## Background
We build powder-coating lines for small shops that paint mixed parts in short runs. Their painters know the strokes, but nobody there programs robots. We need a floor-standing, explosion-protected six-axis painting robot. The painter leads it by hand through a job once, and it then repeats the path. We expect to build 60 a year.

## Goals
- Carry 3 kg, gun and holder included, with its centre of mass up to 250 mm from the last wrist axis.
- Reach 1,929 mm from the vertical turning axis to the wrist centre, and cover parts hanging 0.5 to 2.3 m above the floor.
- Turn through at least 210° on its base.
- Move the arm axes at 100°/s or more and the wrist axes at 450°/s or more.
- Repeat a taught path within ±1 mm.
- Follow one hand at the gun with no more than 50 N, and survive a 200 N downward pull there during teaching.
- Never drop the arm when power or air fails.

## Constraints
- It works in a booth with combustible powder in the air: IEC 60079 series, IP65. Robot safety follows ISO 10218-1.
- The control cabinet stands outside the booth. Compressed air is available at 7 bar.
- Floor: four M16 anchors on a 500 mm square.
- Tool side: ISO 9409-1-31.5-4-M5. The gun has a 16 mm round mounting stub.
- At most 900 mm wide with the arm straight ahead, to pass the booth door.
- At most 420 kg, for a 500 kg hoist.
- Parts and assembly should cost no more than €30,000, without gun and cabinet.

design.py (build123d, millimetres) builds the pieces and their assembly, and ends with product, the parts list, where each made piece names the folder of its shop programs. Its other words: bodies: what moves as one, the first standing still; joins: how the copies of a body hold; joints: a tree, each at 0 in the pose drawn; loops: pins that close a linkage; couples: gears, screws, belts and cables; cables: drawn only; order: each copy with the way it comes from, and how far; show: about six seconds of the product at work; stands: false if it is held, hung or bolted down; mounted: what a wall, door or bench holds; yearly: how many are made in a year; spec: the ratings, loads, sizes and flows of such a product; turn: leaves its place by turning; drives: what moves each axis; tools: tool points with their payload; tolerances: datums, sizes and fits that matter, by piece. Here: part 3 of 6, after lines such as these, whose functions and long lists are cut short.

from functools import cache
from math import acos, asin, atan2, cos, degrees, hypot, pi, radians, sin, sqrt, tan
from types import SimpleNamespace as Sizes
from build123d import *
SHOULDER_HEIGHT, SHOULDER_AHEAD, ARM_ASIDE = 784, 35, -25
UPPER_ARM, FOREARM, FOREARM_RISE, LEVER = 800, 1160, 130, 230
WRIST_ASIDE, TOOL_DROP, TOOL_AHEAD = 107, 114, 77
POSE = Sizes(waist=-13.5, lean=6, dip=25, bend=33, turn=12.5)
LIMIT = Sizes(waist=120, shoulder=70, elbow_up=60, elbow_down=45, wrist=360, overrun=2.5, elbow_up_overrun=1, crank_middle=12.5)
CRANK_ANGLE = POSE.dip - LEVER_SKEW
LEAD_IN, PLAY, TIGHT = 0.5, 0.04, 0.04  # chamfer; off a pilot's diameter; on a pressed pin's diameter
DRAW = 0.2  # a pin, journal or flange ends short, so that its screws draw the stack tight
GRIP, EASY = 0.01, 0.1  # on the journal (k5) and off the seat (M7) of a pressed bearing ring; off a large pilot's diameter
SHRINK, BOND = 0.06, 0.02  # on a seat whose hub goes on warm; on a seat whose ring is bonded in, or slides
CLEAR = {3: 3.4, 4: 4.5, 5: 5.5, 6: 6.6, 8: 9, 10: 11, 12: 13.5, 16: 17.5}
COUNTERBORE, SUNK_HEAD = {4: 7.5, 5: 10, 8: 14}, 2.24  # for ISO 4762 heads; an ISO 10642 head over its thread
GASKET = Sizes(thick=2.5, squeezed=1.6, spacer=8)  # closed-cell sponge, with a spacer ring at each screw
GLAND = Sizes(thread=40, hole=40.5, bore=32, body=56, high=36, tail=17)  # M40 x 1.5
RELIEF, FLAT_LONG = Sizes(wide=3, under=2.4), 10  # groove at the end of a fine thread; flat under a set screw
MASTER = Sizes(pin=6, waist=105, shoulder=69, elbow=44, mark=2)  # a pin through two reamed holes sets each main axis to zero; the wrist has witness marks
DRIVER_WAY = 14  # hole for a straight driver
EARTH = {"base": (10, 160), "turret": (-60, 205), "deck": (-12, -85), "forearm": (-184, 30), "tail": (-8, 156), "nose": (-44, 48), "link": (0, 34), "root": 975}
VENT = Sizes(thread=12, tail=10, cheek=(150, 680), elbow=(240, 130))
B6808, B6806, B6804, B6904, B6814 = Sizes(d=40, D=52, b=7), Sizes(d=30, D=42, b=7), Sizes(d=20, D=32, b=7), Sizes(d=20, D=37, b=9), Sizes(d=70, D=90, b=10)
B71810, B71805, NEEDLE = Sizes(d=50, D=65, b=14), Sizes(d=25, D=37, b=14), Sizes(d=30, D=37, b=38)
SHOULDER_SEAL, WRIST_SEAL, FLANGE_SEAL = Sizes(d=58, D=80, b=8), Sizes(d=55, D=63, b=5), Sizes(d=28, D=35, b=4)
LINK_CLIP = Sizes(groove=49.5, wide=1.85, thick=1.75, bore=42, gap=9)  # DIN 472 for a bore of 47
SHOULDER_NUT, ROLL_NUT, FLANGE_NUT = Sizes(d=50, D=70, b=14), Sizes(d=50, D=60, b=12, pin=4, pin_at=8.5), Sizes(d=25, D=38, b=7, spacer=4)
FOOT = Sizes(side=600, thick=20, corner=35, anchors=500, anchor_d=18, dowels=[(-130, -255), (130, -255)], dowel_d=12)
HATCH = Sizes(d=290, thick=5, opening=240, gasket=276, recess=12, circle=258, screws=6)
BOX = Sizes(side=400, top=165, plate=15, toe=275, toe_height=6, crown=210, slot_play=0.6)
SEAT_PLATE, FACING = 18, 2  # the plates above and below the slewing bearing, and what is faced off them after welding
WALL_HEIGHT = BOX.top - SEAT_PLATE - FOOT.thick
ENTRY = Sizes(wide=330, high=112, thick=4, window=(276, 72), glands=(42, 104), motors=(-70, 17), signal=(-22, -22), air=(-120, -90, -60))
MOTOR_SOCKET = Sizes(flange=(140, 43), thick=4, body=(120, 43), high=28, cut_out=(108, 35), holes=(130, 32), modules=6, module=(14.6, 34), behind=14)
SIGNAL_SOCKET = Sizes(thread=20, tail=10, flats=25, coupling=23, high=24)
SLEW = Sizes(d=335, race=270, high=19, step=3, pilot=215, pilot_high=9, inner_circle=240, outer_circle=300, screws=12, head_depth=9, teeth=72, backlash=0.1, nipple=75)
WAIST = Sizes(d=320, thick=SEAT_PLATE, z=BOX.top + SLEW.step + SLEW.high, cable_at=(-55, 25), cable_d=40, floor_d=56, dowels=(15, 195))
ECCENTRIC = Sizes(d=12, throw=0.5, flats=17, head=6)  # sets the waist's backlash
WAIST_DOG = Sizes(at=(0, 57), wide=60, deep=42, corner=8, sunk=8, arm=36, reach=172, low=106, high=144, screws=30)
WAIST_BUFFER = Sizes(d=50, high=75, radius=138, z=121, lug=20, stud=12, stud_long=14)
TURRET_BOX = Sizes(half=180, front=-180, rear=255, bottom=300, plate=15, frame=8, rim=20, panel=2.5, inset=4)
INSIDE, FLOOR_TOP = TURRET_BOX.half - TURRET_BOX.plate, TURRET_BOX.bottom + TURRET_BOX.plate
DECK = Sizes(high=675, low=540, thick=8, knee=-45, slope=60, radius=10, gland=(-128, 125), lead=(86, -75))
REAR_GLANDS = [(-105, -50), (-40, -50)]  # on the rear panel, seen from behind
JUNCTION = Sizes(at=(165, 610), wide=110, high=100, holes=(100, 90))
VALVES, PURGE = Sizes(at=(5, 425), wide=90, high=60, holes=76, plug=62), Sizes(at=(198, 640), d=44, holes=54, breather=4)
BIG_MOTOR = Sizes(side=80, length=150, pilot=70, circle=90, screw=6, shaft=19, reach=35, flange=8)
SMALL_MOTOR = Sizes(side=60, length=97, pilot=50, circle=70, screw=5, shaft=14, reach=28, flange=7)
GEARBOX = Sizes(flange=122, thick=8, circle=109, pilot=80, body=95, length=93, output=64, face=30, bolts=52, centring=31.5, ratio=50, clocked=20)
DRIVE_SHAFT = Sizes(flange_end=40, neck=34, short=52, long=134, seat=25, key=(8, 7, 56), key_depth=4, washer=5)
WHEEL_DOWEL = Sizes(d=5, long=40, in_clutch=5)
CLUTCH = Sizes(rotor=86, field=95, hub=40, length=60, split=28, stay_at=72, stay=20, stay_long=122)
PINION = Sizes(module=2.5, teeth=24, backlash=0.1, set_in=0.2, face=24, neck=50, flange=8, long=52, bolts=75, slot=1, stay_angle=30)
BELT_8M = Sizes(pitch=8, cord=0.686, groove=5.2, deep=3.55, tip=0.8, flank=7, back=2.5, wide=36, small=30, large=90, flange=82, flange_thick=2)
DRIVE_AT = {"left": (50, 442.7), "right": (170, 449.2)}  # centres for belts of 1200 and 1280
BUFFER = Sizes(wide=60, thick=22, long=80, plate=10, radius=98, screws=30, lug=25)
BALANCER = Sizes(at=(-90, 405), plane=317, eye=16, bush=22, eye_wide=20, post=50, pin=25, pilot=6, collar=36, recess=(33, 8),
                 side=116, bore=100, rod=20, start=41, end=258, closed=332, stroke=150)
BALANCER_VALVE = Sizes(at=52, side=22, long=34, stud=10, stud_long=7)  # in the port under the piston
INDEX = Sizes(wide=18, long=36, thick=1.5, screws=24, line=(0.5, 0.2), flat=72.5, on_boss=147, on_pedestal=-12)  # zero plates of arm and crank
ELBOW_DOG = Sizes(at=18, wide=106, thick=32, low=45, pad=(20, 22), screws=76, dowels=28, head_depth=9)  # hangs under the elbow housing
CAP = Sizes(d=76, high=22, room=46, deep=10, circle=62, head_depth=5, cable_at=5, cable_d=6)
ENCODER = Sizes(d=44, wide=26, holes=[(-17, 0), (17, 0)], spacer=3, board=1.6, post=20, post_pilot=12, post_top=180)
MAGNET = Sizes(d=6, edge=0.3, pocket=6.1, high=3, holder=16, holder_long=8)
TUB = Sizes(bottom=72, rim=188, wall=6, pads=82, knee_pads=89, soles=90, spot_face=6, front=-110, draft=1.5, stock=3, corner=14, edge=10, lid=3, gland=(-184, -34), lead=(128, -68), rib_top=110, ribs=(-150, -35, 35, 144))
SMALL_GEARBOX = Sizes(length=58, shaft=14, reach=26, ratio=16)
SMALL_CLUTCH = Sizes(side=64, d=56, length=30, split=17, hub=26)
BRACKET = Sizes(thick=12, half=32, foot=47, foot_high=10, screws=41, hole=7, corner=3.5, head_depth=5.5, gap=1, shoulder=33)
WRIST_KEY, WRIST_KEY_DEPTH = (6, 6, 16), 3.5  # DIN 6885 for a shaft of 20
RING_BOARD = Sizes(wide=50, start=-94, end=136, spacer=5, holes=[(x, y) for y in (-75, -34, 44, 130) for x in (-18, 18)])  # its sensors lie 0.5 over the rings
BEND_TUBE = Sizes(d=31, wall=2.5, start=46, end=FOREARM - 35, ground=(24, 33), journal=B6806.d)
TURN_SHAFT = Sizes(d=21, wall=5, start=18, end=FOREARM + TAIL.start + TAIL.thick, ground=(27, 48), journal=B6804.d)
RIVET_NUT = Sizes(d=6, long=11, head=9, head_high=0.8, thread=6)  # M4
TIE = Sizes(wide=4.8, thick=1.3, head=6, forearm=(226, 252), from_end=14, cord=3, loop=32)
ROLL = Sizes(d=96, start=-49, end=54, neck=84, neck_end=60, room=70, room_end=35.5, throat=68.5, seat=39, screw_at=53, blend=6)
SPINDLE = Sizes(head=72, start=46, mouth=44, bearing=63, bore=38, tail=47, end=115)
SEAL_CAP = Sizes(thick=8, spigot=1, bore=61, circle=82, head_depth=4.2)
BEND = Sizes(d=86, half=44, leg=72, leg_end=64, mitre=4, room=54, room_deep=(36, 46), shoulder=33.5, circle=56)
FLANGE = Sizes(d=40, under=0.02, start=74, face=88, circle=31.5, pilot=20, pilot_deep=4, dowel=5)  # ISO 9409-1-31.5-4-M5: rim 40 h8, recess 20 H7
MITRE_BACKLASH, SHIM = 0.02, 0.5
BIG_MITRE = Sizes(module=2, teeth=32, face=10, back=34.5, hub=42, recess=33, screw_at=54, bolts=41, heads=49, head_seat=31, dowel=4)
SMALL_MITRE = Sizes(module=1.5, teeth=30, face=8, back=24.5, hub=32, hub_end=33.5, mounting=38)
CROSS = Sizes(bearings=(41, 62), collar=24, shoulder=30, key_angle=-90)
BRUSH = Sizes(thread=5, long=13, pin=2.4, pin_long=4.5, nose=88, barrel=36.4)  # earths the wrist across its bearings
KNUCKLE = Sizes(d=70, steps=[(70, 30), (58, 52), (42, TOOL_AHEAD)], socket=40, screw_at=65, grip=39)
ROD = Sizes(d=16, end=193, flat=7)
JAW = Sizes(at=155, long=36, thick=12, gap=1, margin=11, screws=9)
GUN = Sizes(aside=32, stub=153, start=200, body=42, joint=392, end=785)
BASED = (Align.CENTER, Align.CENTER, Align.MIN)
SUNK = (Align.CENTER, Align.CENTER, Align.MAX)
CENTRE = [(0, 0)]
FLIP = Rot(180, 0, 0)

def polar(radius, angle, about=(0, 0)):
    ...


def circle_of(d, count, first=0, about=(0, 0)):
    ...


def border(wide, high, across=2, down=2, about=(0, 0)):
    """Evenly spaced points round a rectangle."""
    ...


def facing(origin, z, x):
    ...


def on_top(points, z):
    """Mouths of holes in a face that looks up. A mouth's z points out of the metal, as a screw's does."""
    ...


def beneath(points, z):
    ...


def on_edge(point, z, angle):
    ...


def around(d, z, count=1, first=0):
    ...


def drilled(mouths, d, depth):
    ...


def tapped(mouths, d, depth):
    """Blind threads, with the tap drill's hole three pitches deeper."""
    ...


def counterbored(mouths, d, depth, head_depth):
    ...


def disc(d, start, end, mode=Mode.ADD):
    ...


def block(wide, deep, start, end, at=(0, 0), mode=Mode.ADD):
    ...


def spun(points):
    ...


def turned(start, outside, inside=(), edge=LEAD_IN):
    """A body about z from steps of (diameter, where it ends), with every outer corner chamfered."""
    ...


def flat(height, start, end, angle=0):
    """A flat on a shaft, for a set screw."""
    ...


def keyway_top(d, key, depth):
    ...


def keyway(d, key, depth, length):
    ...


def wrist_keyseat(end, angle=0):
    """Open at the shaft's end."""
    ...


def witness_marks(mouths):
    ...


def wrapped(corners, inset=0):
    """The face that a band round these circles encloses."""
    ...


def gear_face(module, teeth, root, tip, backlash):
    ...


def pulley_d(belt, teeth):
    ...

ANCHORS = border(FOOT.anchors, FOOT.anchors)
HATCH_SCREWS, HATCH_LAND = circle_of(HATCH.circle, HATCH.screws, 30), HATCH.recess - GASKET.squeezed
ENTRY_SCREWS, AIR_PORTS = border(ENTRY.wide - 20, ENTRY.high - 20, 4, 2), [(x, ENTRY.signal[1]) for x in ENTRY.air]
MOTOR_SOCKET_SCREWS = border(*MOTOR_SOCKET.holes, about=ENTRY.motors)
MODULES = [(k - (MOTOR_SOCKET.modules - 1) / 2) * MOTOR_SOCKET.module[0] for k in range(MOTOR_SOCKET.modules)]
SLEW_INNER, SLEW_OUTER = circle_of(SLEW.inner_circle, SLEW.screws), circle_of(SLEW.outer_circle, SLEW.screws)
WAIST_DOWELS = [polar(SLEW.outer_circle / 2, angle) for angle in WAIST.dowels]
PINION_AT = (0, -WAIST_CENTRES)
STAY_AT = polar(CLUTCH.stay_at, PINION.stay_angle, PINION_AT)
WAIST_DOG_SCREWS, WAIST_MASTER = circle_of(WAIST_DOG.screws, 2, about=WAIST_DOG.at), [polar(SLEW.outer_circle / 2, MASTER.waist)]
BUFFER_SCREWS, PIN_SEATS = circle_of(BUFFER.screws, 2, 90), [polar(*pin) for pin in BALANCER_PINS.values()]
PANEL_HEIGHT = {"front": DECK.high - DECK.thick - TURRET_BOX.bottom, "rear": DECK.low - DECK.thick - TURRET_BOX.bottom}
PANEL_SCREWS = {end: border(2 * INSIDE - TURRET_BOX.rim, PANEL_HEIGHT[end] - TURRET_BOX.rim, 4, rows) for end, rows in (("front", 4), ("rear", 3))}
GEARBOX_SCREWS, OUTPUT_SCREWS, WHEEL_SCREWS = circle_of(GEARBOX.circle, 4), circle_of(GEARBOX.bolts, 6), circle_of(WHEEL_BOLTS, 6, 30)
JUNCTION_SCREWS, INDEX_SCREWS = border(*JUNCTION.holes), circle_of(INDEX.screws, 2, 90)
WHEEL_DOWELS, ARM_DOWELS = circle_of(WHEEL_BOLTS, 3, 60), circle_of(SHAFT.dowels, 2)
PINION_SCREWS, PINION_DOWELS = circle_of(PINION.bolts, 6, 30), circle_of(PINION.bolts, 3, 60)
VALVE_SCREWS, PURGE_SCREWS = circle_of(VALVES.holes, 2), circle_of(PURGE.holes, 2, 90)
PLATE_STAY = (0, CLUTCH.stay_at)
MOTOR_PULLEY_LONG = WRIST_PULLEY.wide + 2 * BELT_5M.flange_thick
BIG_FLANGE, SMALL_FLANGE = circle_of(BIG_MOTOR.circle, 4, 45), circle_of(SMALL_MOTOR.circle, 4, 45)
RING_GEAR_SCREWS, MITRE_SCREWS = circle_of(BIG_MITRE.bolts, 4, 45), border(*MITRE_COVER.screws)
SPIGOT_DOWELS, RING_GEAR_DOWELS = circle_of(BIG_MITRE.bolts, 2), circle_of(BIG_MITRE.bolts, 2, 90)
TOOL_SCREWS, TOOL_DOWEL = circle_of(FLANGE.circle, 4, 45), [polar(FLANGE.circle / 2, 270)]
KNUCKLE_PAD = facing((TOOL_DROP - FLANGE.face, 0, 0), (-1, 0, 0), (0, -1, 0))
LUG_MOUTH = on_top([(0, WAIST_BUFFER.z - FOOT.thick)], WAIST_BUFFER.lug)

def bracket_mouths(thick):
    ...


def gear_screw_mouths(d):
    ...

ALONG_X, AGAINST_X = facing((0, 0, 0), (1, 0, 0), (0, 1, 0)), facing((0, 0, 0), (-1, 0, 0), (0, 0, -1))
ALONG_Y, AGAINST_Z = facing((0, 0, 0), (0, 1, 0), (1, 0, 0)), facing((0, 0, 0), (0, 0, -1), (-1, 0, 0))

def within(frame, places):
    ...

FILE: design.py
FLANGE_BEARING = BEND.leg_end - SEAL_CAP.spigot - B71805.b
FLANGE_NUT_FACE, FLANGE_MARK = FLANGE_BEARING - FLANGE_NUT.spacer, around(FLANGE.d, FLANGE.start + 3, first=270)


def make_tool_flange():
    f, nut = FLANGE, FLANGE_NUT_FACE
    with BuildPart() as flange:  # face to ISO 9409-1-31.5-4-M5; M25 x 1.5 behind the bearings
        turned(TURN_SHAFT.start, [(TURN_SHAFT.journal + GRIP, SMALL_MITRE.mounting), (B71805.d, nut), (B71805.d - RELIEF.under, nut + RELIEF.wide),
                                  (B71805.d, FLANGE_BEARING + B71805.b), (FLANGE_SEAL.d, f.start), (f.d - f.under, f.face)], [(0, f.face - f.pilot_deep), (f.pilot, f.face)])
        wrist_keyseat(TURN_SHAFT.start)
        witness_marks(FLANGE_MARK)
        tapped(on_top(TOOL_SCREWS, f.face), 5, 8)
        drilled(on_top(TOOL_DOWEL, f.face), f.dowel, 7)
    return flange.part


def make_knuckle():
    """Turns the tool's line square to the last axis; z runs toward the gun."""
    k = KNUCKLE
    with BuildPart() as knuckle:
        turned(-10, k.steps, [(0, TOOL_AHEAD - k.socket), (ROD.d, TOOL_AHEAD)], edge=2)
        split(bisect_by=Plane.XY)
        Sphere(k.d / 2, arc_size2=0, align=SUNK)
        drilled(within(KNUCKLE_PAD, on_top(CENTRE, 0)), FLANGE.d, k.d / 2)  # 40 H7, for the rim of an ISO 9409-1-31.5-4-M5 flange
        drilled(within(KNUCKLE_PAD, beneath(TOOL_SCREWS, 0)), CLEAR[5], k.d)
        drilled(within(KNUCKLE_PAD, beneath(TOOL_SCREWS, k.grip)), COUNTERBORE[5], k.d)
        drilled(within(KNUCKLE_PAD, beneath(TOOL_DOWEL, 0)), FLANGE.dowel, 7)
        drilled(around(k.steps[-1][0], k.screw_at), 6, k.steps[-1][0] / 2)
    return knuckle.part


ROD_FLAT = (KNUCKLE.screw_at - FLAT_LONG / 2, KNUCKLE.screw_at + FLAT_LONG / 2)


def make_gun_rod():
    with BuildPart() as rod:
        turned(TOOL_AHEAD - KNUCKLE.socket, [(ROD.d - PLAY, ROD.end)])
        flat(ROD.flat, *ROD_FLAT)
        tapped(on_top(CENTRE, ROD.end), 5, 11)  # for the earth wire
    return rod.part


JAW_MOUTHS = [on_edge((0, JAW.gap + JAW.thick), way * JAW.screws, 90) for way in (-1, 1)]


def make_clamp_jaw():
    """Two of them grip the rod and the gun's stub side by side. Each has one plain and one tapped hole."""
    with BuildPart() as jaw:
        with BuildSketch() as section:
            with Locations((0, JAW.gap + JAW.thick / 2)):
                Rectangle(GUN.aside + 2 * JAW.margin, JAW.thick)
            fillet(section.vertices().group_by(Axis.Y)[-1], 8)
            with Locations(*circle_of(GUN.aside, 2)):
                Circle((ROD.d - PLAY) / 2, mode=Mode.SUBTRACT)
        extrude(amount=JAW.long / 2, both=True)
        drilled(JAW_MOUTHS[:1], 6, JAW.thick)
        drilled(JAW_MOUTHS[1:], CLEAR[6], JAW.thick)
    return jaw.part


# ================================================================ boards
def make_encoder_board():
    with BuildPart() as board:
        with BuildSketch():
            Circle(ENCODER.d / 2)
            Rectangle(ENCODER.d, ENCODER.wide, mode=Mode.INTERSECT)
        extrude(amount=ENCODER.board)
        drilled(beneath(ENCODER.holes, 0), 3.2, ENCODER.board)
    return board.part


def make_ring_encoder_board():
    b = RING_BOARD
    with BuildPart() as board:
        block(b.wide, b.end - b.start, 0, ENCODER.board, (0, (b.start + b.end) / 2))
        drilled(beneath(b.holes, 0), 3.2, ENCODER.board)
    return board.part


def make_junction_board():
    with BuildPart() as board:
        block(JUNCTION.wide, JUNCTION.high, 0, ENCODER.board)
        drilled(beneath(JUNCTION_SCREWS, 0), 3.2, ENCODER.board)
    return board.part


# ================================================================ standard parts
HEADS = {"ISO4762": {4: (7, 4), 5: (8.5, 5), 6: (10, 6), 8: (13, 8), 10: (16, 10), 12: (18, 12), 16: (24, 16)},
         "ISO7380": {3: (5.7, 1.65), 4: (7.6, 2.2), 5: (9.5, 2.75), 6: (10.5, 3.3), 8: (14, 4.4)}, "TAPPING": {3.5: (6.6, 2.9)}}
ACROSS_FLATS = {12: 18, 16: 24, 20: 24, 40: 50}


def hexagon(flats, start, end, mode=Mode.ADD):
    with BuildSketch(Plane.XY.offset(start)) as section:
        RegularPolygon(flats / 2, 6, major_radius=False)
    extrude(section.sketch, end - start, mode=mode)


@cache
def screw(standard, d, length):
    shank = [(0, -length), (0.39 * d, -length), (d / 2, 0.11 * d - length)]
    with BuildPart() as part:
        top = 0
        if standard == "ISO10642":
            spun([*shank, (d / 2, -0.62 * d), (1.12 * d, 0), (0, 0)])
        elif standard in HEADS:
            across, top = HEADS[standard][d]
            crown = [(across / 2, 0.9 * top), (0.45 * across, top)] if standard == "ISO4762" else [(across / 2, 0.2 * top), (0.4 * across, 0.65 * top), (0.25 * across, top)]
            spun([*shank, (d / 2, 0), (across / 2, 0), *crown, (0, top)])
        else:
            spun([*shank, (d / 2, 0), (0, 0)])
        if standard == "ISO4017":
            hexagon(ACROSS_FLATS[d], 0, 0.625 * d)
        else:
            hexagon(d * (0.8 if standard == "ISO4762" else 0.5), top - 0.45 * d, top, Mode.SUBTRACT)
    return part.part


@cache
def ring(bore, outside, thick, edge=0):
    with BuildPart() as part:
        turned(0, [(outside, thick)], [(bore, thick)], edge)
    return part.part


def race(bearing):
    return bearing.d + 0.32 * (bearing.D - bearing.d)


def inner_ring(bearing):
    return ring(bearing.d, race(bearing), bearing.b)


def outer_ring(bearing):
    return ring(race(bearing) + 0.4, bearing.D, bearing.b, 0.3)


def shim_ring(bearing):
    return ring(bearing.d + EASY, round(race(bearing)), SHIM)


def ball_rows(bearing, play):
    """The parting between the rings of a bearing whose balls keep the outer ring in place; the inner ring carries them."""
    land, balls = race(bearing) + play, race(bearing) + 7 + play
    return [(land, 3 - play / 8), (balls, bearing.b - 3 + play / 8), (land, bearing.b)]


def inner_ring_with_balls(bearing):
    with BuildPart() as part:
        turned(0, ball_rows(bearing, 0), [(bearing.d, bearing.b)], 0)
    return part.part


def grooved_outer_ring(bearing):
    with BuildPart() as part:
        turned(0, [(bearing.D, bearing.b)], ball_rows(bearing, 0.4), 0)
    return part.part


def make_link_circlip():
    c = LINK_CLIP
    with BuildPart() as part:
        turned(0, [(c.groove, c.thick)], [(c.bore, c.thick)], 0)
        block(c.gap, c.groove, 0, c.thick, (0, c.groove / 2), Mode.SUBTRACT)
        eyes = beneath(circle_of(c.gap + 7, 2, about=(0, c.bore / 2 - 3)), 0)
        with Locations(*eyes):
            Cylinder(3, c.thick, align=SUNK)
        drilled(eyes, 2.5, c.thick)
    return part.part


def shaft_seal(seal):
    with BuildPart() as part:
        back = seal.d / 2 + 1
        spun([(back, 0), (seal.D / 2, 0), (seal.D / 2, seal.b), (back, seal.b), (seal.d / 2, 0.4 * seal.b), (seal.d / 2, 0.2 * seal.b)])
    return part.part


def lock_nut(nut):
    with BuildPart() as part:
        turned(0, [(nut.d + 0.4 * (nut.D - nut.d), 1), (nut.D, nut.b)], [(nut.d, nut.b)], 0.3)
        with PolarLocations(nut.D / 2, 4):
            Box(3, 4, nut.b, align=BASED, mode=Mode.SUBTRACT)
    return part.part


def thin_nut(d, thick):
    with BuildPart() as part:
        hexagon(ACROSS_FLATS[d], 0, thick)
        disc(d, 0, thick, Mode.SUBTRACT)
    return part.part


def parallel_key(wide, high, long, square_end=False):
    with BuildPart() as part:
        with BuildSketch():
            SlotOverall(long, wide)
            if square_end:
                Rectangle(long / 2, wide, align=(Align.MIN, Align.CENTER))
        extrude(amount=high)
    return part.part


def make_anchor_bolt():
    return screw("ISO4017", 16, FOOT.thick + 3)


def make_waist_buffer():
    b = WAIST_BUFFER
    with BuildPart() as part:
        turned(-b.stud_long, [(b.stud, 0), (b.d, b.high)])
    return part.part


def make_buffer():
    """z = 0 is the back of its steel plate."""
    with BuildPart() as part:
        block(BUFFER.thick, BUFFER.wide, -BUFFER.long, 0)
        fillet(part.edges().filter_by(Axis.Z), 3)
        drilled(on_top(BUFFER_SCREWS, 0), 6, BUFFER.plate + 2)
    return part.part


def make_stop_pad():
    with BuildPart() as part:
        block(ELBOW_DOG.wide, ELBOW_DOG.pad[1], 0, ELBOW_DOG.pad[0])
    return part.part


def make_eccentric_bush():
    e = ECCENTRIC
    with BuildPart() as part:
        disc(e.d - GRIP, 1 - WAIST.thick, 0)
        hexagon(e.flats, 0, e.head)
        drilled(on_top([(e.throw, 0)], e.head), 8 + BOND, WAIST.thick + e.head)
    return part.part


def clamp_bush(bush):
    with BuildPart() as part:
        turned(0, [(bush.D + TIGHT, bush.b)], [(bush.d + GRIP - TIGHT, bush.b)])
        with BuildSketch(Plane.XY.offset(bush.b)), PolarLocations((bush.d + bush.D) / 4, 6):
            RegularPolygon(1.5, 6, major_radius=False)
        extrude(amount=-2.5, mode=Mode.SUBTRACT)
    return part.part


def cable_tie(d):
    with BuildPart() as part:
        turned(-TIE.wide / 2, [(d + 2 * TIE.thick, TIE.wide / 2)], [(d, TIE.wide / 2)], 0)
        block(TIE.head - 1, TIE.head, -TIE.head / 2, TIE.head / 2, (-(d + TIE.head) / 2, 0))
    return part.part


def make_earthing_brush():
    b = BRUSH
    with BuildPart() as part:  # z = 0 is the tip of its sprung pin
        turned(0, [(b.pin, b.pin_long), (b.thread, b.pin_long + b.long)], edge=0.3)
        hexagon(2.5, b.pin_long + b.long - 2, b.pin_long + b.long, Mode.SUBTRACT)
    return part.part


def make_rivet_nut():
    n = RIVET_NUT
    with BuildPart() as part:  # without the bead that setting raises behind the wall
        turned(-n.long, [(n.d + TIGHT, 0), (n.head, n.head_high)], [(4, n.thread - n.long), (CLEAR[4], n.head_high)], 0.2)
    return part.part


LUG = Sizes(thick=1, barrel=5, long=18)


def make_earth_lug():
    with BuildPart() as part:
        extrude(wrapped([(0, 0, 5), (LUG.long / 2, 0, 2)]), LUG.thick, dir=(0, 0, 1))
        block(LUG.long / 2, 2 * LUG.barrel, 0, LUG.barrel, (0.75 * LUG.long, 0))
        disc(5.3, 0, LUG.thick, Mode.SUBTRACT)
    return part.part


def make_purge_vent():
    with BuildPart() as part:
        turned(-VENT.tail, [(VENT.thread, 0)])
        hexagon(17, 0, 8)
        disc(8, -VENT.tail, 4, Mode.SUBTRACT)
    return part.part


def make_grommet():
    with BuildPart() as part:
        turned(-TUB.wall, [(CAP.cable_d + TIGHT, 0), (10, 2)], [(4.5, 2)], 0.3)
    return part.part


def make_floor_plug():
    with BuildPart() as part:
        turned(-10, [(DRIVER_WAY + 2 * TIGHT, 0), (DRIVER_WAY + 4, 2)])
    return part.part


def make_conduit_gland():
    with BuildPart() as part:
        turned(-GLAND.tail, [(GLAND.thread, 0), (GLAND.body, GLAND.high)], [(GLAND.bore, GLAND.high)], 1.5)
    return part.part


def make_panel_socket():
    s = SIGNAL_SOCKET
    with BuildPart() as part:
        turned(-s.tail, [(s.thread, 0), (s.coupling, s.high)], [(0, s.high / 2), (s.coupling - 4, s.high)])
        hexagon(s.flats, 0, 5)
        block(2, 2, s.high / 2, s.high - 2, (0, s.coupling / 2 - 2))  # keys the plug
    return part.part


def make_motor_socket():
    """Three power modules, one for the brakes, a blank and a screened one for the encoders; the levers on the plug's hood catch its four pegs."""
    s = MOTOR_SOCKET
    with BuildPart() as part:
        for outline, high in ((s.flange, s.thick), (s.body, s.high)):
            with BuildSketch():
                RectangleRounded(*outline, 4)
            extrude(amount=high)
        block(*s.cut_out, s.high / 2, s.high, mode=Mode.SUBTRACT)
        block(s.cut_out[0] - 4, s.module[1], -s.behind, 0)  # the modules' frame, with an earth terminal at each end
        for x in MODULES:
            block(s.module[0] - 1, s.module[1] - 4, s.high / 2, s.high - 2, (x, 0))
        with Locations(*on_top(circle_of(s.body[0] / 2, 2), s.high / 2)):
            Cylinder(3.5, s.body[1] + 8, rotation=(90, 0, 0))
        drilled(beneath(border(*s.holes), 0), CLEAR[4], s.thick)
    return part.part


def make_purge_socket():
    with BuildPart() as part:
        turned(-VENT.tail, [(VENT.thread, 16)], [(0, 8), (8, 16)])
        hexagon(17, 0, 4)
    return part.part


def make_air_fitting():
    with BuildPart() as part:
        turned(-14, [(12, 0), (15, 20)], [(8, 20)])
        hexagon(17, 0, 6)
        disc(8, 0, 6, Mode.SUBTRACT)
    return part.part


# ================================================================ bought units
def make_slewing_inner_ring():
    s, radius = SLEW, PINION.module * SLEW.teeth / 2
    middle = (s.high + s.step) / 2
    with BuildPart() as part:
        spun([(0, -s.pilot_high), ((s.pilot - 0.1) / 2, -s.pilot_high), ((s.pilot - 0.1) / 2, 0), (s.race / 2, 0), (s.race / 2, middle - 5), (s.race / 2 + 5, middle),
              (s.race / 2, middle + 5), (s.race / 2, s.high), (0, s.high)])
        extrude(gear_face(PINION.module, s.teeth, radius - 0.9 * PINION.module, radius + 1.25 * PINION.module, -s.backlash), s.high, both=True, mode=Mode.SUBTRACT)
        counterbored(on_top(SLEW_INNER, s.high), 8, s.high, s.head_depth)
    return part.part


def make_slewing_outer_ring():
    s = SLEW
    inner, middle, top = s.race / 2 + 0.1, (s.high + s.step) / 2, s.high + s.step
    with BuildPart() as part:
        spun([(inner, s.step), (s.d / 2 - 1, s.step), (s.d / 2, s.step + 1), (s.d / 2, top - 2), (s.d / 2 - 2, top), (inner, top), (inner, middle + 5), (inner + 5, middle), (inner, middle - 5)])
        drilled(on_top(SLEW_OUTER, top), 8, 16)
        drilled(on_top(WAIST_DOWELS, top), 8, 12)
        drilled(on_top(WAIST_MASTER, top), MASTER.pin, s.high)
        with Locations(*around(s.d - 2, middle, first=s.nipple)):
            Cylinder(3.25, 11, align=BASED)  # grease nipple
    return part.part


def square(side, start, end, corner):
    with BuildSketch(Plane.XY.offset(start)) as section:
        Rectangle(side, side)
        chamfer(section.vertices(), corner)
    extrude(section.sketch, end - start)


def motor_case(m):
    """z = 0 is its mounting face; brake and encoder lie behind the winding, under the plug."""
    with BuildPart() as part:
        square(m.side, -m.flange, 0, 2)
        square(m.side, -m.length, -m.flange, 0.33 * m.side)
        disc(m.pilot - PLAY, 0, 3)
        block(18, 24, 6 - m.length, 36 - m.length, (-m.side / 2 - 7, 0))
        disc(0.55 * m.side + 0.6, -0.6 * m.length - 0.2, -m.flange + 0.2, Mode.SUBTRACT)
        disc(m.shaft + 0.1, 9.8 - m.length, 3, Mode.SUBTRACT)
        drilled(on_top(circle_of(m.circle, 4, 45), 0), CLEAR[m.screw], m.flange)
    return part.part


def motor_rotor(m):
    with BuildPart() as part:
        turned(10 - m.length, [(m.shaft, -0.6 * m.length), (0.55 * m.side, -m.flange), (m.shaft, m.reach)])
        block(4, 5, 10, m.reach - 2, (m.shaft / 2, 0))  # key
    return part.part


def gearbox_input(m, length):
    """The clamping hub for the motor's shaft, with the sun wheel; z = 0 is the motor's face."""
    with BuildPart() as part:
        turned(6, [(2 * m.shaft, length)], [(m.shaft, m.reach), (0, length)])
        block(4.4, 5, 6, m.reach, (m.shaft / 2, 0), Mode.SUBTRACT)
    return part.part


def motor_adapter(m, face, input_end):
    disc(m.pilot, face, face + 4, Mode.SUBTRACT)
    disc(2 * m.shaft + 0.1, face + 5.8, face + input_end + 0.3, Mode.SUBTRACT)
    disc(2 * m.shaft - 6, face, face + 6, Mode.SUBTRACT)
    drilled(beneath(circle_of(m.circle, 4, 45), face), m.screw, 15)


BIG_INPUT, SMALL_INPUT = 55, 36


def make_gearbox_case():
    g = GEARBOX
    with BuildPart() as part:
        turned(22 - g.length, [(g.body, -g.thick), (g.flange, 0), (g.pilot - PLAY, 12)])
        square(BIG_MOTOR.side, -g.length, 23 - g.length, 2)
        motor_adapter(BIG_MOTOR, -g.length, BIG_INPUT)
        disc(g.output + 0.1, BIG_INPUT - g.length + 0.3, 12, Mode.SUBTRACT)
        disc(g.output + 10.1, -20.1, -4.9, Mode.SUBTRACT)
        drilled(on_top(circle_of(g.circle, 4, -g.clocked), 0), CLEAR[6], g.thick)  # a driver passes beside the motor's plug
    return part.part

def make_gearbox_output():
    g = GEARBOX
    with BuildPart() as part:
        turned(BIG_INPUT - g.length + 0.5, [(g.output, -20), (g.output + 10, -5), (g.output, g.face)], [(0, g.face - 6), (g.centring, g.face)])
        drilled(on_top(OUTPUT_SCREWS, g.face), 6, 13)
    return part.part


def make_small_gearbox_case():
    g = SMALL_GEARBOX
    with BuildPart() as part:
        disc(SMALL_MOTOR.side - 2, -g.length, 0)
        square(SMALL_MOTOR.side, -g.length, 18 - g.length, 2)
        square(SMALL_MOTOR.side, -16, 0, 2)
        disc(SMALL_MOTOR.pilot - PLAY, 0, 3)
        motor_adapter(SMALL_MOTOR, -g.length, SMALL_INPUT)
        disc(44.1, SMALL_INPUT - g.length + 0.3, -5.9, Mode.SUBTRACT)
        disc(g.shaft + 0.1, -6, 3, Mode.SUBTRACT)
        drilled(on_top(SMALL_FLANGE, 0), 5, 13)
    return part.part


def make_small_gearbox_output():
    g = SMALL_GEARBOX
    with BuildPart() as part:
        turned(SMALL_INPUT - g.length + 0.5, [(44, -6), (g.shaft, g.reach)])
        block(4, 5, 5, g.reach - 1, (-g.shaft / 2, 0))  # key
    return part.part


def make_clutch_rotor():
    """The hub, with the wheel's flange on a bearing of its own, which locates the wheel when the teeth are open."""
    c, s = CLUTCH, DRIVE_SHAFT
    with BuildPart() as part:
        turned(0, [(c.rotor, 13), (c.rotor - 4, 15), (c.rotor, c.split), (c.hub, 40), (c.hub + 8, 50), (c.hub, c.length)], [(s.seat, c.length)])
        block(2 * keyway_top(s.seat, s.key, s.key_depth), s.key[0], 0, c.length, mode=Mode.SUBTRACT)
        drilled(beneath(WHEEL_DOWELS + PINION_DOWELS, 0), WHEEL_DOWEL.d, WHEEL_DOWEL.in_clutch)
        drilled(beneath(WHEEL_SCREWS + PINION_SCREWS, 0), 5, 12)
    return part.part


def make_clutch_coil():
    c = CLUTCH
    with BuildPart() as part:
        disc(c.field, c.split + 0.4, c.length - 1)
        with BuildSketch(Plane.XY.offset(c.length - 5)):
            add(wrapped([(0, 0, 30), (*PLATE_STAY, 15)]))
        extrude(amount=4)
        drilled(on_top([PLATE_STAY], c.length), c.stay + 0.2, 6)
        disc(c.hub + 0.1, c.split, c.length, Mode.SUBTRACT)
        disc(c.hub + 8.1, 39.9, 50.1, Mode.SUBTRACT)
    return part.part


def make_small_clutch_rotor():
    c = SMALL_CLUTCH
    wheel = c.length + BRACKET.thick + BRACKET.gap
    end = wheel + MOTOR_PULLEY_LONG
    with BuildPart() as part:
        turned(4, [(c.hub, c.split), (c.d, c.length - 3), (B6904.d + 4, c.length + BRACKET.thick - B6904.b), (B6904.d + GRIP, end)],
               [(SMALL_GEARBOX.shaft, SMALL_GEARBOX.reach), (0, end)])
        block(4.4, 5, 0, SMALL_GEARBOX.reach, (-SMALL_GEARBOX.shaft / 2, 0), Mode.SUBTRACT)
        flat(B6904.d / 2 - 1, wheel + 4, end, 90)
        wrist_keyseat(end)
    return part.part


def make_small_clutch_coil():
    """The clutch's housing, with its coil; z = 0 lies on the gearbox."""
    c = SMALL_CLUTCH
    with BuildPart() as part:
        square(c.side, 0, c.length, 3)
        disc(SMALL_MOTOR.pilot, 0, 3.5, Mode.SUBTRACT)
        disc(c.hub + 0.1, 0, c.length, Mode.SUBTRACT)
        disc(c.d + 0.6, c.split - 0.1, c.length - 2.9, Mode.SUBTRACT)
        drilled(beneath(SMALL_FLANGE, 0), CLEAR[5], c.length)
    return part.part


def timing_belt(belt, small_at):
    """About the large pulley's axis, without its teeth."""
    wheels = [(0, 0, pulley_d(belt, belt.large) / 2), (*small_at, pulley_d(belt, belt.small) / 2)]
    with BuildPart() as part:
        with BuildSketch():
            add(wrapped(wheels, -belt.back))
            add(wrapped(wheels, -0.05), mode=Mode.SUBTRACT)
        extrude(amount=belt.wide / 2, both=True)
    return part.part


def rod_eye(toward):
    b = BALANCER
    with BuildSketch(Plane.YZ) as eye:
        add(wrapped([(0, 0, 21), (0, toward * 31, 12)]))
        Circle(b.bush / 2, mode=Mode.SUBTRACT)
    extrude(eye.sketch, b.eye_wide / 2, both=True)


PISTON, BALANCER_PORT = Sizes(home=60, long=28), on_edge((-BALANCER.side / 2, 0), BALANCER_VALVE.at, 180)


def make_balancer_barrel():
    b = BALANCER
    with BuildPart() as part:
        square(b.side, b.start, b.end, 12)
        rod_eye(1)
        disc(b.bore, PISTON.home, PISTON.home + PISTON.long + b.stroke, Mode.SUBTRACT)
        disc(b.rod + 0.1, PISTON.home, b.end, Mode.SUBTRACT)
        drilled([BALANCER_PORT], BALANCER_VALVE.stud, BALANCER_VALVE.stud_long + 2)
    return part.part


def make_balancer_valve():
    v = BALANCER_VALVE
    with BuildPart() as part:
        turned(-v.stud_long, [(v.stud, 0)])
        square(v.side, 0, v.long, 2)
    return part.part


def make_balancer_rod():
    b = BALANCER
    with BuildPart() as part:
        turned(PISTON.home - b.closed, [(b.bore - 0.1, PISTON.home + PISTON.long - b.closed), (b.rod, -64), (27, -34)])
        rod_eye(-1)
    return part.part


def mitre_teeth(gear):
    """Straight bevel teeth of 20 degrees with spherical involute flanks, on a 45 degree cone whose apex is the origin."""
    m, radius = gear.module, gear.module * gear.teeth / 2
    cone, base = radius * sqrt(2), asin(cos(radians(20)) / sqrt(2))
    inner = 1 - gear.face / cone

    def unrolled(slope):
        return acos(cos(slope) / cos(base)) / sin(base) - acos(tan(base) / tan(slope))

    def flank(side, height):
        slope = pi / 4 + atan2(height, cone)
        angle = side * ((pi * m - MITRE_BACKLASH) / (4 * radius) + unrolled(pi / 4) - unrolled(slope))
        ray = Vector(sin(slope) * cos(angle), sin(slope) * sin(angle), cos(slope))
        return ray * (2 * radius / (ray.X + ray.Z))

    def section(share):
        left, right = ([flank(side, m * h) * share for h in (-1.2, -1, -0.7, -0.3, 0.1, 0.5, 0.8)] for side in (-1, 1))
        return Wire([Edge.make_spline(left), Edge.make_line(left[-1], right[-1]), Edge.make_spline(right[::-1]), Edge.make_line(right[0], left[0])])

    root = Vector(radius - 0.75 * m, radius + 0.75 * m)
    front = round(root.Y * inner - 0.3, 1)
    spun([(0, front), (root.X * front / root.Y, front), (root.X * 1.01, root.Y * 1.01), (root.X * 1.01 - 0.5, gear.back), (0, gear.back)])
    with PolarLocations(0, gear.teeth):
        add(Solid.make_loft([section(inner), section(1)], ruled=True))


def make_tube_mitre_gear():
    """It carries the turn shaft's front bearing, ahead of the bend tube's end."""
    g, end, bearing = BIG_MITRE, SPINDLE.bearing - SHIM, SMALL_MITRE.mounting
    with BuildPart() as part:
        mitre_teeth(g)
        disc(g.hub, g.back, end - 1)
        disc(B6806.d + 4, g.back, end)
        for d, start, stop in ((g.recess, 0, bearing - 1), (B6804.D + BOND, 0, bearing + B6804.b), (B6804.D - 5, 0, end), (BEND_TUBE.journal + GRIP - TIGHT, BEND_TUBE.start - SHIM, end)):
            disc(d, start, stop, Mode.SUBTRACT)
        drilled(gear_screw_mouths(g.hub), 4, g.hub / 4)
    return part.part


def make_small_mitre_gear():
    g, end = SMALL_MITRE, SMALL_MITRE.mounting - SHIM
    with BuildPart() as part:
        mitre_teeth(g)
        disc(g.hub, g.back, g.hub_end)
        disc(B6804.d + 4, g.back, end)
        disc(TURN_SHAFT.journal - 2 * GRIP, 0, end, Mode.SUBTRACT)
        keyway(TURN_SHAFT.journal, WRIST_KEY, WRIST_KEY_DEPTH, end)
    return part.part


def make_ring_mitre_gear():
    """Its screws draw it against the inner rings of the bend's bearings."""
    g, end = BIG_MITRE, CROSS.bearings[0] - DRAW
    with BuildPart() as part:
        mitre_teeth(g)
        for d, stop in ((WRIST_SEAL.d, ROLL.seat - SHIM), (B71810.d - EASY, ROLL.seat), (B6804.D - PLAY, end)):
            disc(d, g.back, stop)
        for d, stop in ((g.heads, g.head_seat), (g.recess, g.back), (CROSS.shoulder - 3, end)):
            disc(d, 0, stop, Mode.SUBTRACT)
        drilled(on_top(RING_GEAR_SCREWS, ROLL.seat), CLEAR[4], ROLL.seat - g.head_seat)
        drilled(on_top(RING_GEAR_DOWELS, ROLL.seat), g.dowel, ROLL.seat - g.head_seat)
    return part.part


def make_valve_block():
    with BuildPart() as part:
        block(VALVES.wide, VALVES.high, 0, 5)
        block(64, VALVES.high, 5, 45)
        for point in circle_of(32, 2):
            block(30, VALVES.high - 10, 45, 85, point)  # the regulators' pilot valves and electronics
        block(50, 10, VALVES.plug - 8, VALVES.plug + 8, (0, VALVES.high / 2 - 5))  # their common socket
        drilled(beneath(VALVE_SCREWS, 0), CLEAR[5], 5)
    return part.part


def make_purge_switch():
    with BuildPart() as part:
        extrude(wrapped([(*point, 9) for point in PURGE_SCREWS]), 5, dir=(0, 0, 1))
        turned(0, [(PURGE.d, 38), (24, 52)], edge=2)
        drilled(beneath(PURGE_SCREWS, 0), CLEAR[5], 5)
    return part.part


GUN_INLET, GUN_CABLE, GUN_AIR = (-17, 0, GUN.start - 30), (-7, 17, GUN.start), (-7, -17, GUN.start)


def make_gun_body():
    g = GUN
    with BuildPart() as part:
        spun([(0, g.stub), ((ROD.d - PLAY) / 2, g.stub), ((ROD.d - PLAY) / 2, g.start), (g.body / 2 - 2, g.start), (g.body / 2, g.start + 5),
              (g.body / 2, g.joint - 60), (g.body / 2 - 2, g.joint), (0, g.joint)])
        with Locations(GUN_INLET):
            Cylinder(4.5, 40, align=BASED)
    return part.part


def make_gun_lance():
    g = GUN
    with BuildPart() as part:
        spun([(0, g.joint), (g.body / 2 - 2, g.joint), (18, g.joint + 65), (13, g.joint + 90), (13, g.end - 110), (17, g.end - 105), (17, g.end - 50),
              (13, g.end - 25), (9, g.end - 24), (8, g.end), (0, g.end)])
        turned(g.end - 32, [(31, g.end - 24)], edge=1)  # the nozzle's ring nut
        block(20, 3, g.end - 10, g.end, mode=Mode.SUBTRACT)  # flat-jet slot
    return part.part


# ================================================================ the links' frames
WORLD = Location()
TURRET = Rot(0, 0, POSE.waist)
SHOULDER = TURRET * Pos(0, -SHOULDER_AHEAD, SHOULDER_HEIGHT)
ARM = SHOULDER * Pos(ARM_ASIDE, 0, 0) * Rot(-POSE.lean, 0, 0)
LINK = SHOULDER * Pos(0, *polar(LEVER, CRANK_ANGLE)) * Rot(-POSE.lean, 0, 0)
ELBOW = ARM * Pos(0, 0, UPPER_ARM) * Rot(POSE.lean + POSE.dip, 0, 0)
WRIST = ELBOW * Pos(0, -FOREARM, FOREARM_RISE)
HAND = WRIST * Pos(WRIST_ASIDE, 0, 0) * Rot(POSE.bend, 0, 0)
TOOL = HAND * Rot(0, 0, POSE.turn) * facing((0, 0, -TOOL_DROP), (0, -1, 0), (0, 0, 1))
SPINE, BARREL, LEG = WRIST * ALONG_Y, WRIST * ALONG_X, HAND * AGAINST_Z

COPIES = {}  # for each piece: the body, the sub-assembly and the place of every copy


def fit(piece, body, places, tag=""):
    COPIES.setdefault(piece, []).extend((body, tag, place) for place in (places if isinstance(places, list) else [places]))


def up(z, angle=0):
    return Pos(0, 0, z) * Rot(0, 0, angle)


def fit_bearing(name, inner_body, outer_body, place, tag=""):
    fit(f"{name} inner", inner_body, place, tag)
    fit(f"{name} outer", outer_body, place, tag)


def fit_board(piece, body, face, holes, tag, kind="Board", spacer=ENCODER.spacer):
    fit(f"{kind} spacer", body, within(face, on_top(holes, 0)), tag)
    fit(piece, body, face * up(spacer), tag)
    fit(f"{kind} screw", body, within(face, on_top(holes, spacer + ENCODER.board)), tag)


def fit_panel(panel, gasket, screws, body, face, thick, holes, tag):
    fit(gasket, body, face * up((GASKET.squeezed - GASKET.thick) / 2), tag)
    fit(panel, body, face * up(GASKET.squeezed), tag)
    fit(screws, body, within(face, on_top(holes, GASKET.squeezed + thick)), tag)


def fit_glands(piece, body, mouths, wall, tag):
    fit(piece, body, mouths, tag)
    fit("Gland nut", body, [mouth * up(-wall, 30) * FLIP for mouth in mouths], tag)


def key_place(d, middle, depth):
    return facing((d / 2 - depth, 0, middle), (1, 0, 0), (0, 0, 1))


def fit_wrist_key(body, frame, end, way, tag):
    """Its square end lies flush with the end of the shaft, which points this way."""
    fit("Wrist key", body, frame * key_place(TURN_SHAFT.journal, end - way * WRIST_KEY[2] / 2, WRIST_KEY_DEPTH) * up(0, 90 - 90 * way), tag)


def fit_earth(tag, body, mouth, angle):
    fit("Earth lug", body, mouth * up(0, angle), tag)
    fit("Earth screw", body, mouth * up(LUG.thick), tag)


def fit_index(tag, face):
    fit("Index plate", "turret", face, tag)
    fit("Index screw", "turret", within(face, on_top(INDEX_SCREWS, INDEX.thick)), tag)


def fit_bracket(piece, place, thick, tag):
    fit(piece, "forearm", place, tag)
    fit("Bracket washer", "forearm", within(place, bracket_mouths(thick)), tag)
    fit("Bracket screw", "forearm", [place * mouth * up(1) for mouth in bracket_mouths(thick)], tag)


# ---------------------------------------------------------------- base
WALLS = [Rot(0, 0, 90 * k) * facing((0, BOX.plate - BOX.side / 2, FOOT.thick), (0, -1, 0), (1, 0, 0)) for k in range(4)]
ENTRY_FACE = facing((0, BOX.side / 2, FOOT.thick + WALL_HEIGHT / 2), (0, 1, 0), (1, 0, 0))
ENTRY_OUTSIDE = GASKET.squeezed + ENTRY.thick
fit("Foot plate", "base", WORLD)
fit("Front wall", "base", WALLS[0])
fit("Rear wall", "base", WALLS[2])
fit("Side wall", "base", WALLS[1::2])
fit("Top plate", "base", up(BOX.top - SEAT_PLATE))
for way in (-1, 1):
    stop = Rot(0, 0, 90 + way * (LIMIT.waist + LIMIT.overrun))
    lug = stop * facing((WAIST_BUFFER.radius, way * (WAIST_DOG.arm / 2 + WAIST_BUFFER.high + WAIST_BUFFER.lug), FOOT.thick), (0, -way, 0), (way, 0, 0))
    fit("Buffer lug", "base", lug)
    fit("Waist buffer", "base", within(lug, LUG_MOUTH))
fit("Anchor washer", "base", on_top(ANCHORS, FOOT.thick))
fit("Anchor bolt", "base", on_top(ANCHORS, FOOT.thick + 3))
fit_panel("Hatch", "Hatch gasket", "Hatch screw", "base", up(HATCH.recess) * FLIP, HATCH.thick, HATCH_SCREWS, "")
fit_earth("base", "base", Pos(*EARTH["base"], FOOT.thick), 0)
fit("Encoder post", "base", WORLD)
fit("End screw", "base", beneath(CENTRE, HATCH_LAND - HATCH.thick), "hatch")
fit("Magnet", "base", up(ENCODER.post_top - MAGNET.high), "waist")
fit_panel("Entry panel", "Entry gasket", "Entry screw", "base", ENTRY_FACE, ENTRY.thick, ENTRY_SCREWS, "entry")
fit("Gasket spacer", "base", within(ENTRY_FACE, on_top(ENTRY_SCREWS, 0)), "entry")
fit_glands("Conduit gland", "base", within(ENTRY_FACE, on_top([(x, 0) for x in ENTRY.glands], ENTRY_OUTSIDE)), ENTRY.thick, "entry")
fit("Motor socket", "base", ENTRY_FACE * Pos(*ENTRY.motors, ENTRY_OUTSIDE))
fit("Socket screw", "base", within(ENTRY_FACE, on_top(MOTOR_SOCKET_SCREWS, ENTRY_OUTSIDE + MOTOR_SOCKET.thick)))
fit("Panel socket", "base", ENTRY_FACE * Pos(*ENTRY.signal, ENTRY_OUTSIDE))
fit("Socket nut", "base", within(ENTRY_FACE, beneath([ENTRY.signal], GASKET.squeezed)))
for piece, port in zip(("Air fitting", "Purge vent", "Purge socket"), AIR_PORTS):
    fit(piece, "base", ENTRY_FACE * Pos(*port, ENTRY_OUTSIDE), "base")
fit("Air fitting nut", "base", within(ENTRY_FACE, beneath(AIR_PORTS, GASKET.squeezed)))
fit("Slewing inner ring", "base", up(BOX.top))
fit("Cap screw M8", "base", on_top(SLEW_INNER, BOX.top + SLEW.high - SLEW.head_depth), "slewing")

# ---------------------------------------------------------------- turret
WAIST_RING = TURRET * up(WAIST.z)
fit("Slewing outer ring", "turret", TURRET * up(BOX.top))
fit("Waist ring", "turret", WAIST_RING)
fit("Dowel 8", "turret", within(WAIST_RING, on_top(WAIST_DOWELS, -12)), "waist")
fit("Eccentric bush", "turret", WAIST_RING * Pos(*WAIST_DOWELS[1]) * up(WAIST.thick, WAIST.dowels[1]) * Pos(-ECCENTRIC.throw, 0))
fit("Waist screw", "turret", within(WAIST_RING, on_top(SLEW_OUTER, WAIST.thick)), "waist")
fit("Waist dog", "turret", TURRET)
fit("Waist dog screw", "turret", within(WAIST_RING, on_top(WAIST_DOG_SCREWS, WAIST.thick)))
fit("Clutch stay", "turret", within(WAIST_RING, beneath([STAY_AT], 0)), "waist")
fit("Waist screw", "turret", within(WAIST_RING, on_top([STAY_AT], WAIST.thick)), "stay")
fit_bearing("Waist bearing", "waist output", "turret", WAIST_RING * Pos(*PINION_AT))
fit_board("Encoder board", "turret", WAIST_RING * FLIP, ENCODER.holes, "waist")
fit("Neck", "turret", TURRET)
fit("Turret floor", "turret", TURRET * up(TURRET_BOX.bottom))
fit("Left cheek", "turret", TURRET * ALONG_X * up(-TURRET_BOX.half))
fit("Right cheek", "turret", TURRET * ALONG_X * up(INSIDE))
fit("Deck", "turret", TURRET)
fit("Floor plug", "turret", within(TURRET, on_top(SLEW_OUTER, FLOOR_TOP)))
fit_earth("turret", "turret", TURRET * Pos(*EARTH["turret"], FLOOR_TOP), -90)
fit_earth("deck", "turret", TURRET * Pos(*EARTH["deck"], DECK.high), 90)
fit("Purge vent", "turret", TURRET * ALONG_X * Pos(*VENT.cheek, -INSIDE), "turret")
PANEL_FACES = {end: TURRET * facing((0, y - way * TURRET_BOX.inset, TURRET_BOX.bottom + PANEL_HEIGHT[end] / 2), (0, way, 0), (-way, 0, 0))
               for end, y, way in (("front", TURRET_BOX.front, -1), ("rear", TURRET_BOX.rear, 1))}
for end, face in PANEL_FACES.items():
    fit(f"{end.title()} frame", "turret", face * up(-TURRET_BOX.frame))
    fit_panel(f"{end.title()} panel", f"{end.title()} gasket", "Panel screw", "turret", face, TURRET_BOX.panel, PANEL_SCREWS[end], end)
    fit("Gasket spacer", "turret", within(face, on_top(PANEL_SCREWS[end], 0)), end)
fit_glands("Conduit gland", "turret", within(PANEL_FACES["rear"], on_top(REAR_GLANDS, GASKET.squeezed + TURRET_BOX.panel)), TURRET_BOX.panel, "rear")
fit_glands("Conduit gland", "turret", within(TURRET, on_top([DECK.gland], DECK.low)), DECK.thick, "deck")
fit("Grommet", "turret", within(TURRET, on_top([DECK.lead], DECK.high)), "deck")
JUNCTION_FACE = TURRET * facing((-TURRET_BOX.half, *JUNCTION.at), (-1, 0, 0), (0, -1, 0))
fit_board("Junction board", "turret", JUNCTION_FACE, JUNCTION_SCREWS, "junction")
for piece, point, holes in (("Valve block", VALVES.at, VALVE_SCREWS), ("Purge switch", PURGE.at, PURGE_SCREWS)):
    face = TURRET * ALONG_X * Pos(*point, TURRET_BOX.half)
    fit(piece, "turret", face)
    fit("Cover screw", "turret", within(face, on_top(holes, 5)), "air")
CLUTCH_DOWELS = {"waist": "Dowel 5", "shoulder": "Pulley dowel", "elbow": "Pulley dowel"}


def fit_main_drive(axis, frame, shaft, wheel, wheel_at, wheel_long, dowels, phase=0, stay_angle=0):
    """Motor, gearbox, shaft, free wheel and tooth clutch of one of the first three axes."""
    motor, turning, output, rotor = frame * up(-GEARBOX.length, GEARBOX.clocked), frame * up(0, phase), f"{axis} output", f"{axis} rotor"
    clutch = wheel_at + wheel_long
    end = clutch + CLUTCH.length
    fit("Motor case", "turret", motor, axis)
    fit("Motor rotor", rotor, motor, axis)
    fit("Cap screw M6", "turret", within(motor, beneath(BIG_FLANGE, -BIG_MOTOR.flange)), f"{axis} motor")
    fit("Gearbox case", "turret", frame * up(0, GEARBOX.clocked), axis)
    fit("Gearbox input", rotor, motor, axis)
    fit("Gearbox output", output, turning, axis)
    fit(shaft, output, turning, axis)
    fit("Cap screw M6", output, within(turning, on_top(OUTPUT_SCREWS, DRIVE_SHAFT.flange_end)), f"{axis} shaft")
    fit(wheel, output, turning * up(wheel_at), axis)
    fit("Needle bearing", output, turning * up(wheel_at + BELT_8M.flange_thick), axis)
    fit(CLUTCH_DOWELS[axis], output, within(turning, beneath(dowels, clutch + WHEEL_DOWEL.in_clutch)), axis)
    fit("Clutch rotor", output, turning * up(clutch), axis)
    fit("Clutch coil", "turret", frame * up(clutch, stay_angle), axis)
    key = key_place(DRIVE_SHAFT.seat, end - DRAW - DRIVE_SHAFT.key[2] / 2, DRIVE_SHAFT.key_depth)
    fit("Clutch key", output, [turning * up(0, half) * key for half in (0, 180)], axis)
    fit("Clutch washer", output, turning * up(end), axis)
    fit("Clutch screw", output, turning * up(end + DRIVE_SHAFT.washer), axis)


DRIVES = {"waist": TURRET * facing((*PINION_AT, FLOOR_TOP), (0, 0, -1), (1, 0, 0))}
PINION_TURN = 90 + POSE.waist * SLEW.teeth / PINION.teeth
fit_main_drive("waist", DRIVES["waist"], "Waist shaft", "Waist pinion", DRIVE_SHAFT.long, PINION.long, PINION_DOWELS, PINION_TURN, -90 - PINION.stay_angle)
fit("Pinion screw", "waist output", within(DRIVES["waist"] * up(DRIVE_SHAFT.long, PINION_TURN), beneath(PINION_SCREWS, PINION.long - PINION.flange)), "waist")
fit("Cap screw M6", "turret", within(DRIVES["waist"], beneath(GEARBOX_SCREWS, -GEARBOX.thick)), "waist gearbox")

# ---------------------------------------------------------------- the two sides of the shoulder: the arm is driven from the left, the crank from the right
SIDES = [("shoulder", "left", -1, "upper arm", POSE.lean), ("elbow", "right", 1, "crank", CRANK_ANGLE - LIMIT.crank_middle)]
BELT_CENTRES = {side: hypot(y + SHOULDER_AHEAD, z - SHOULDER_HEIGHT) for side, (y, z) in DRIVE_AT.items()}
BALANCERS = {}
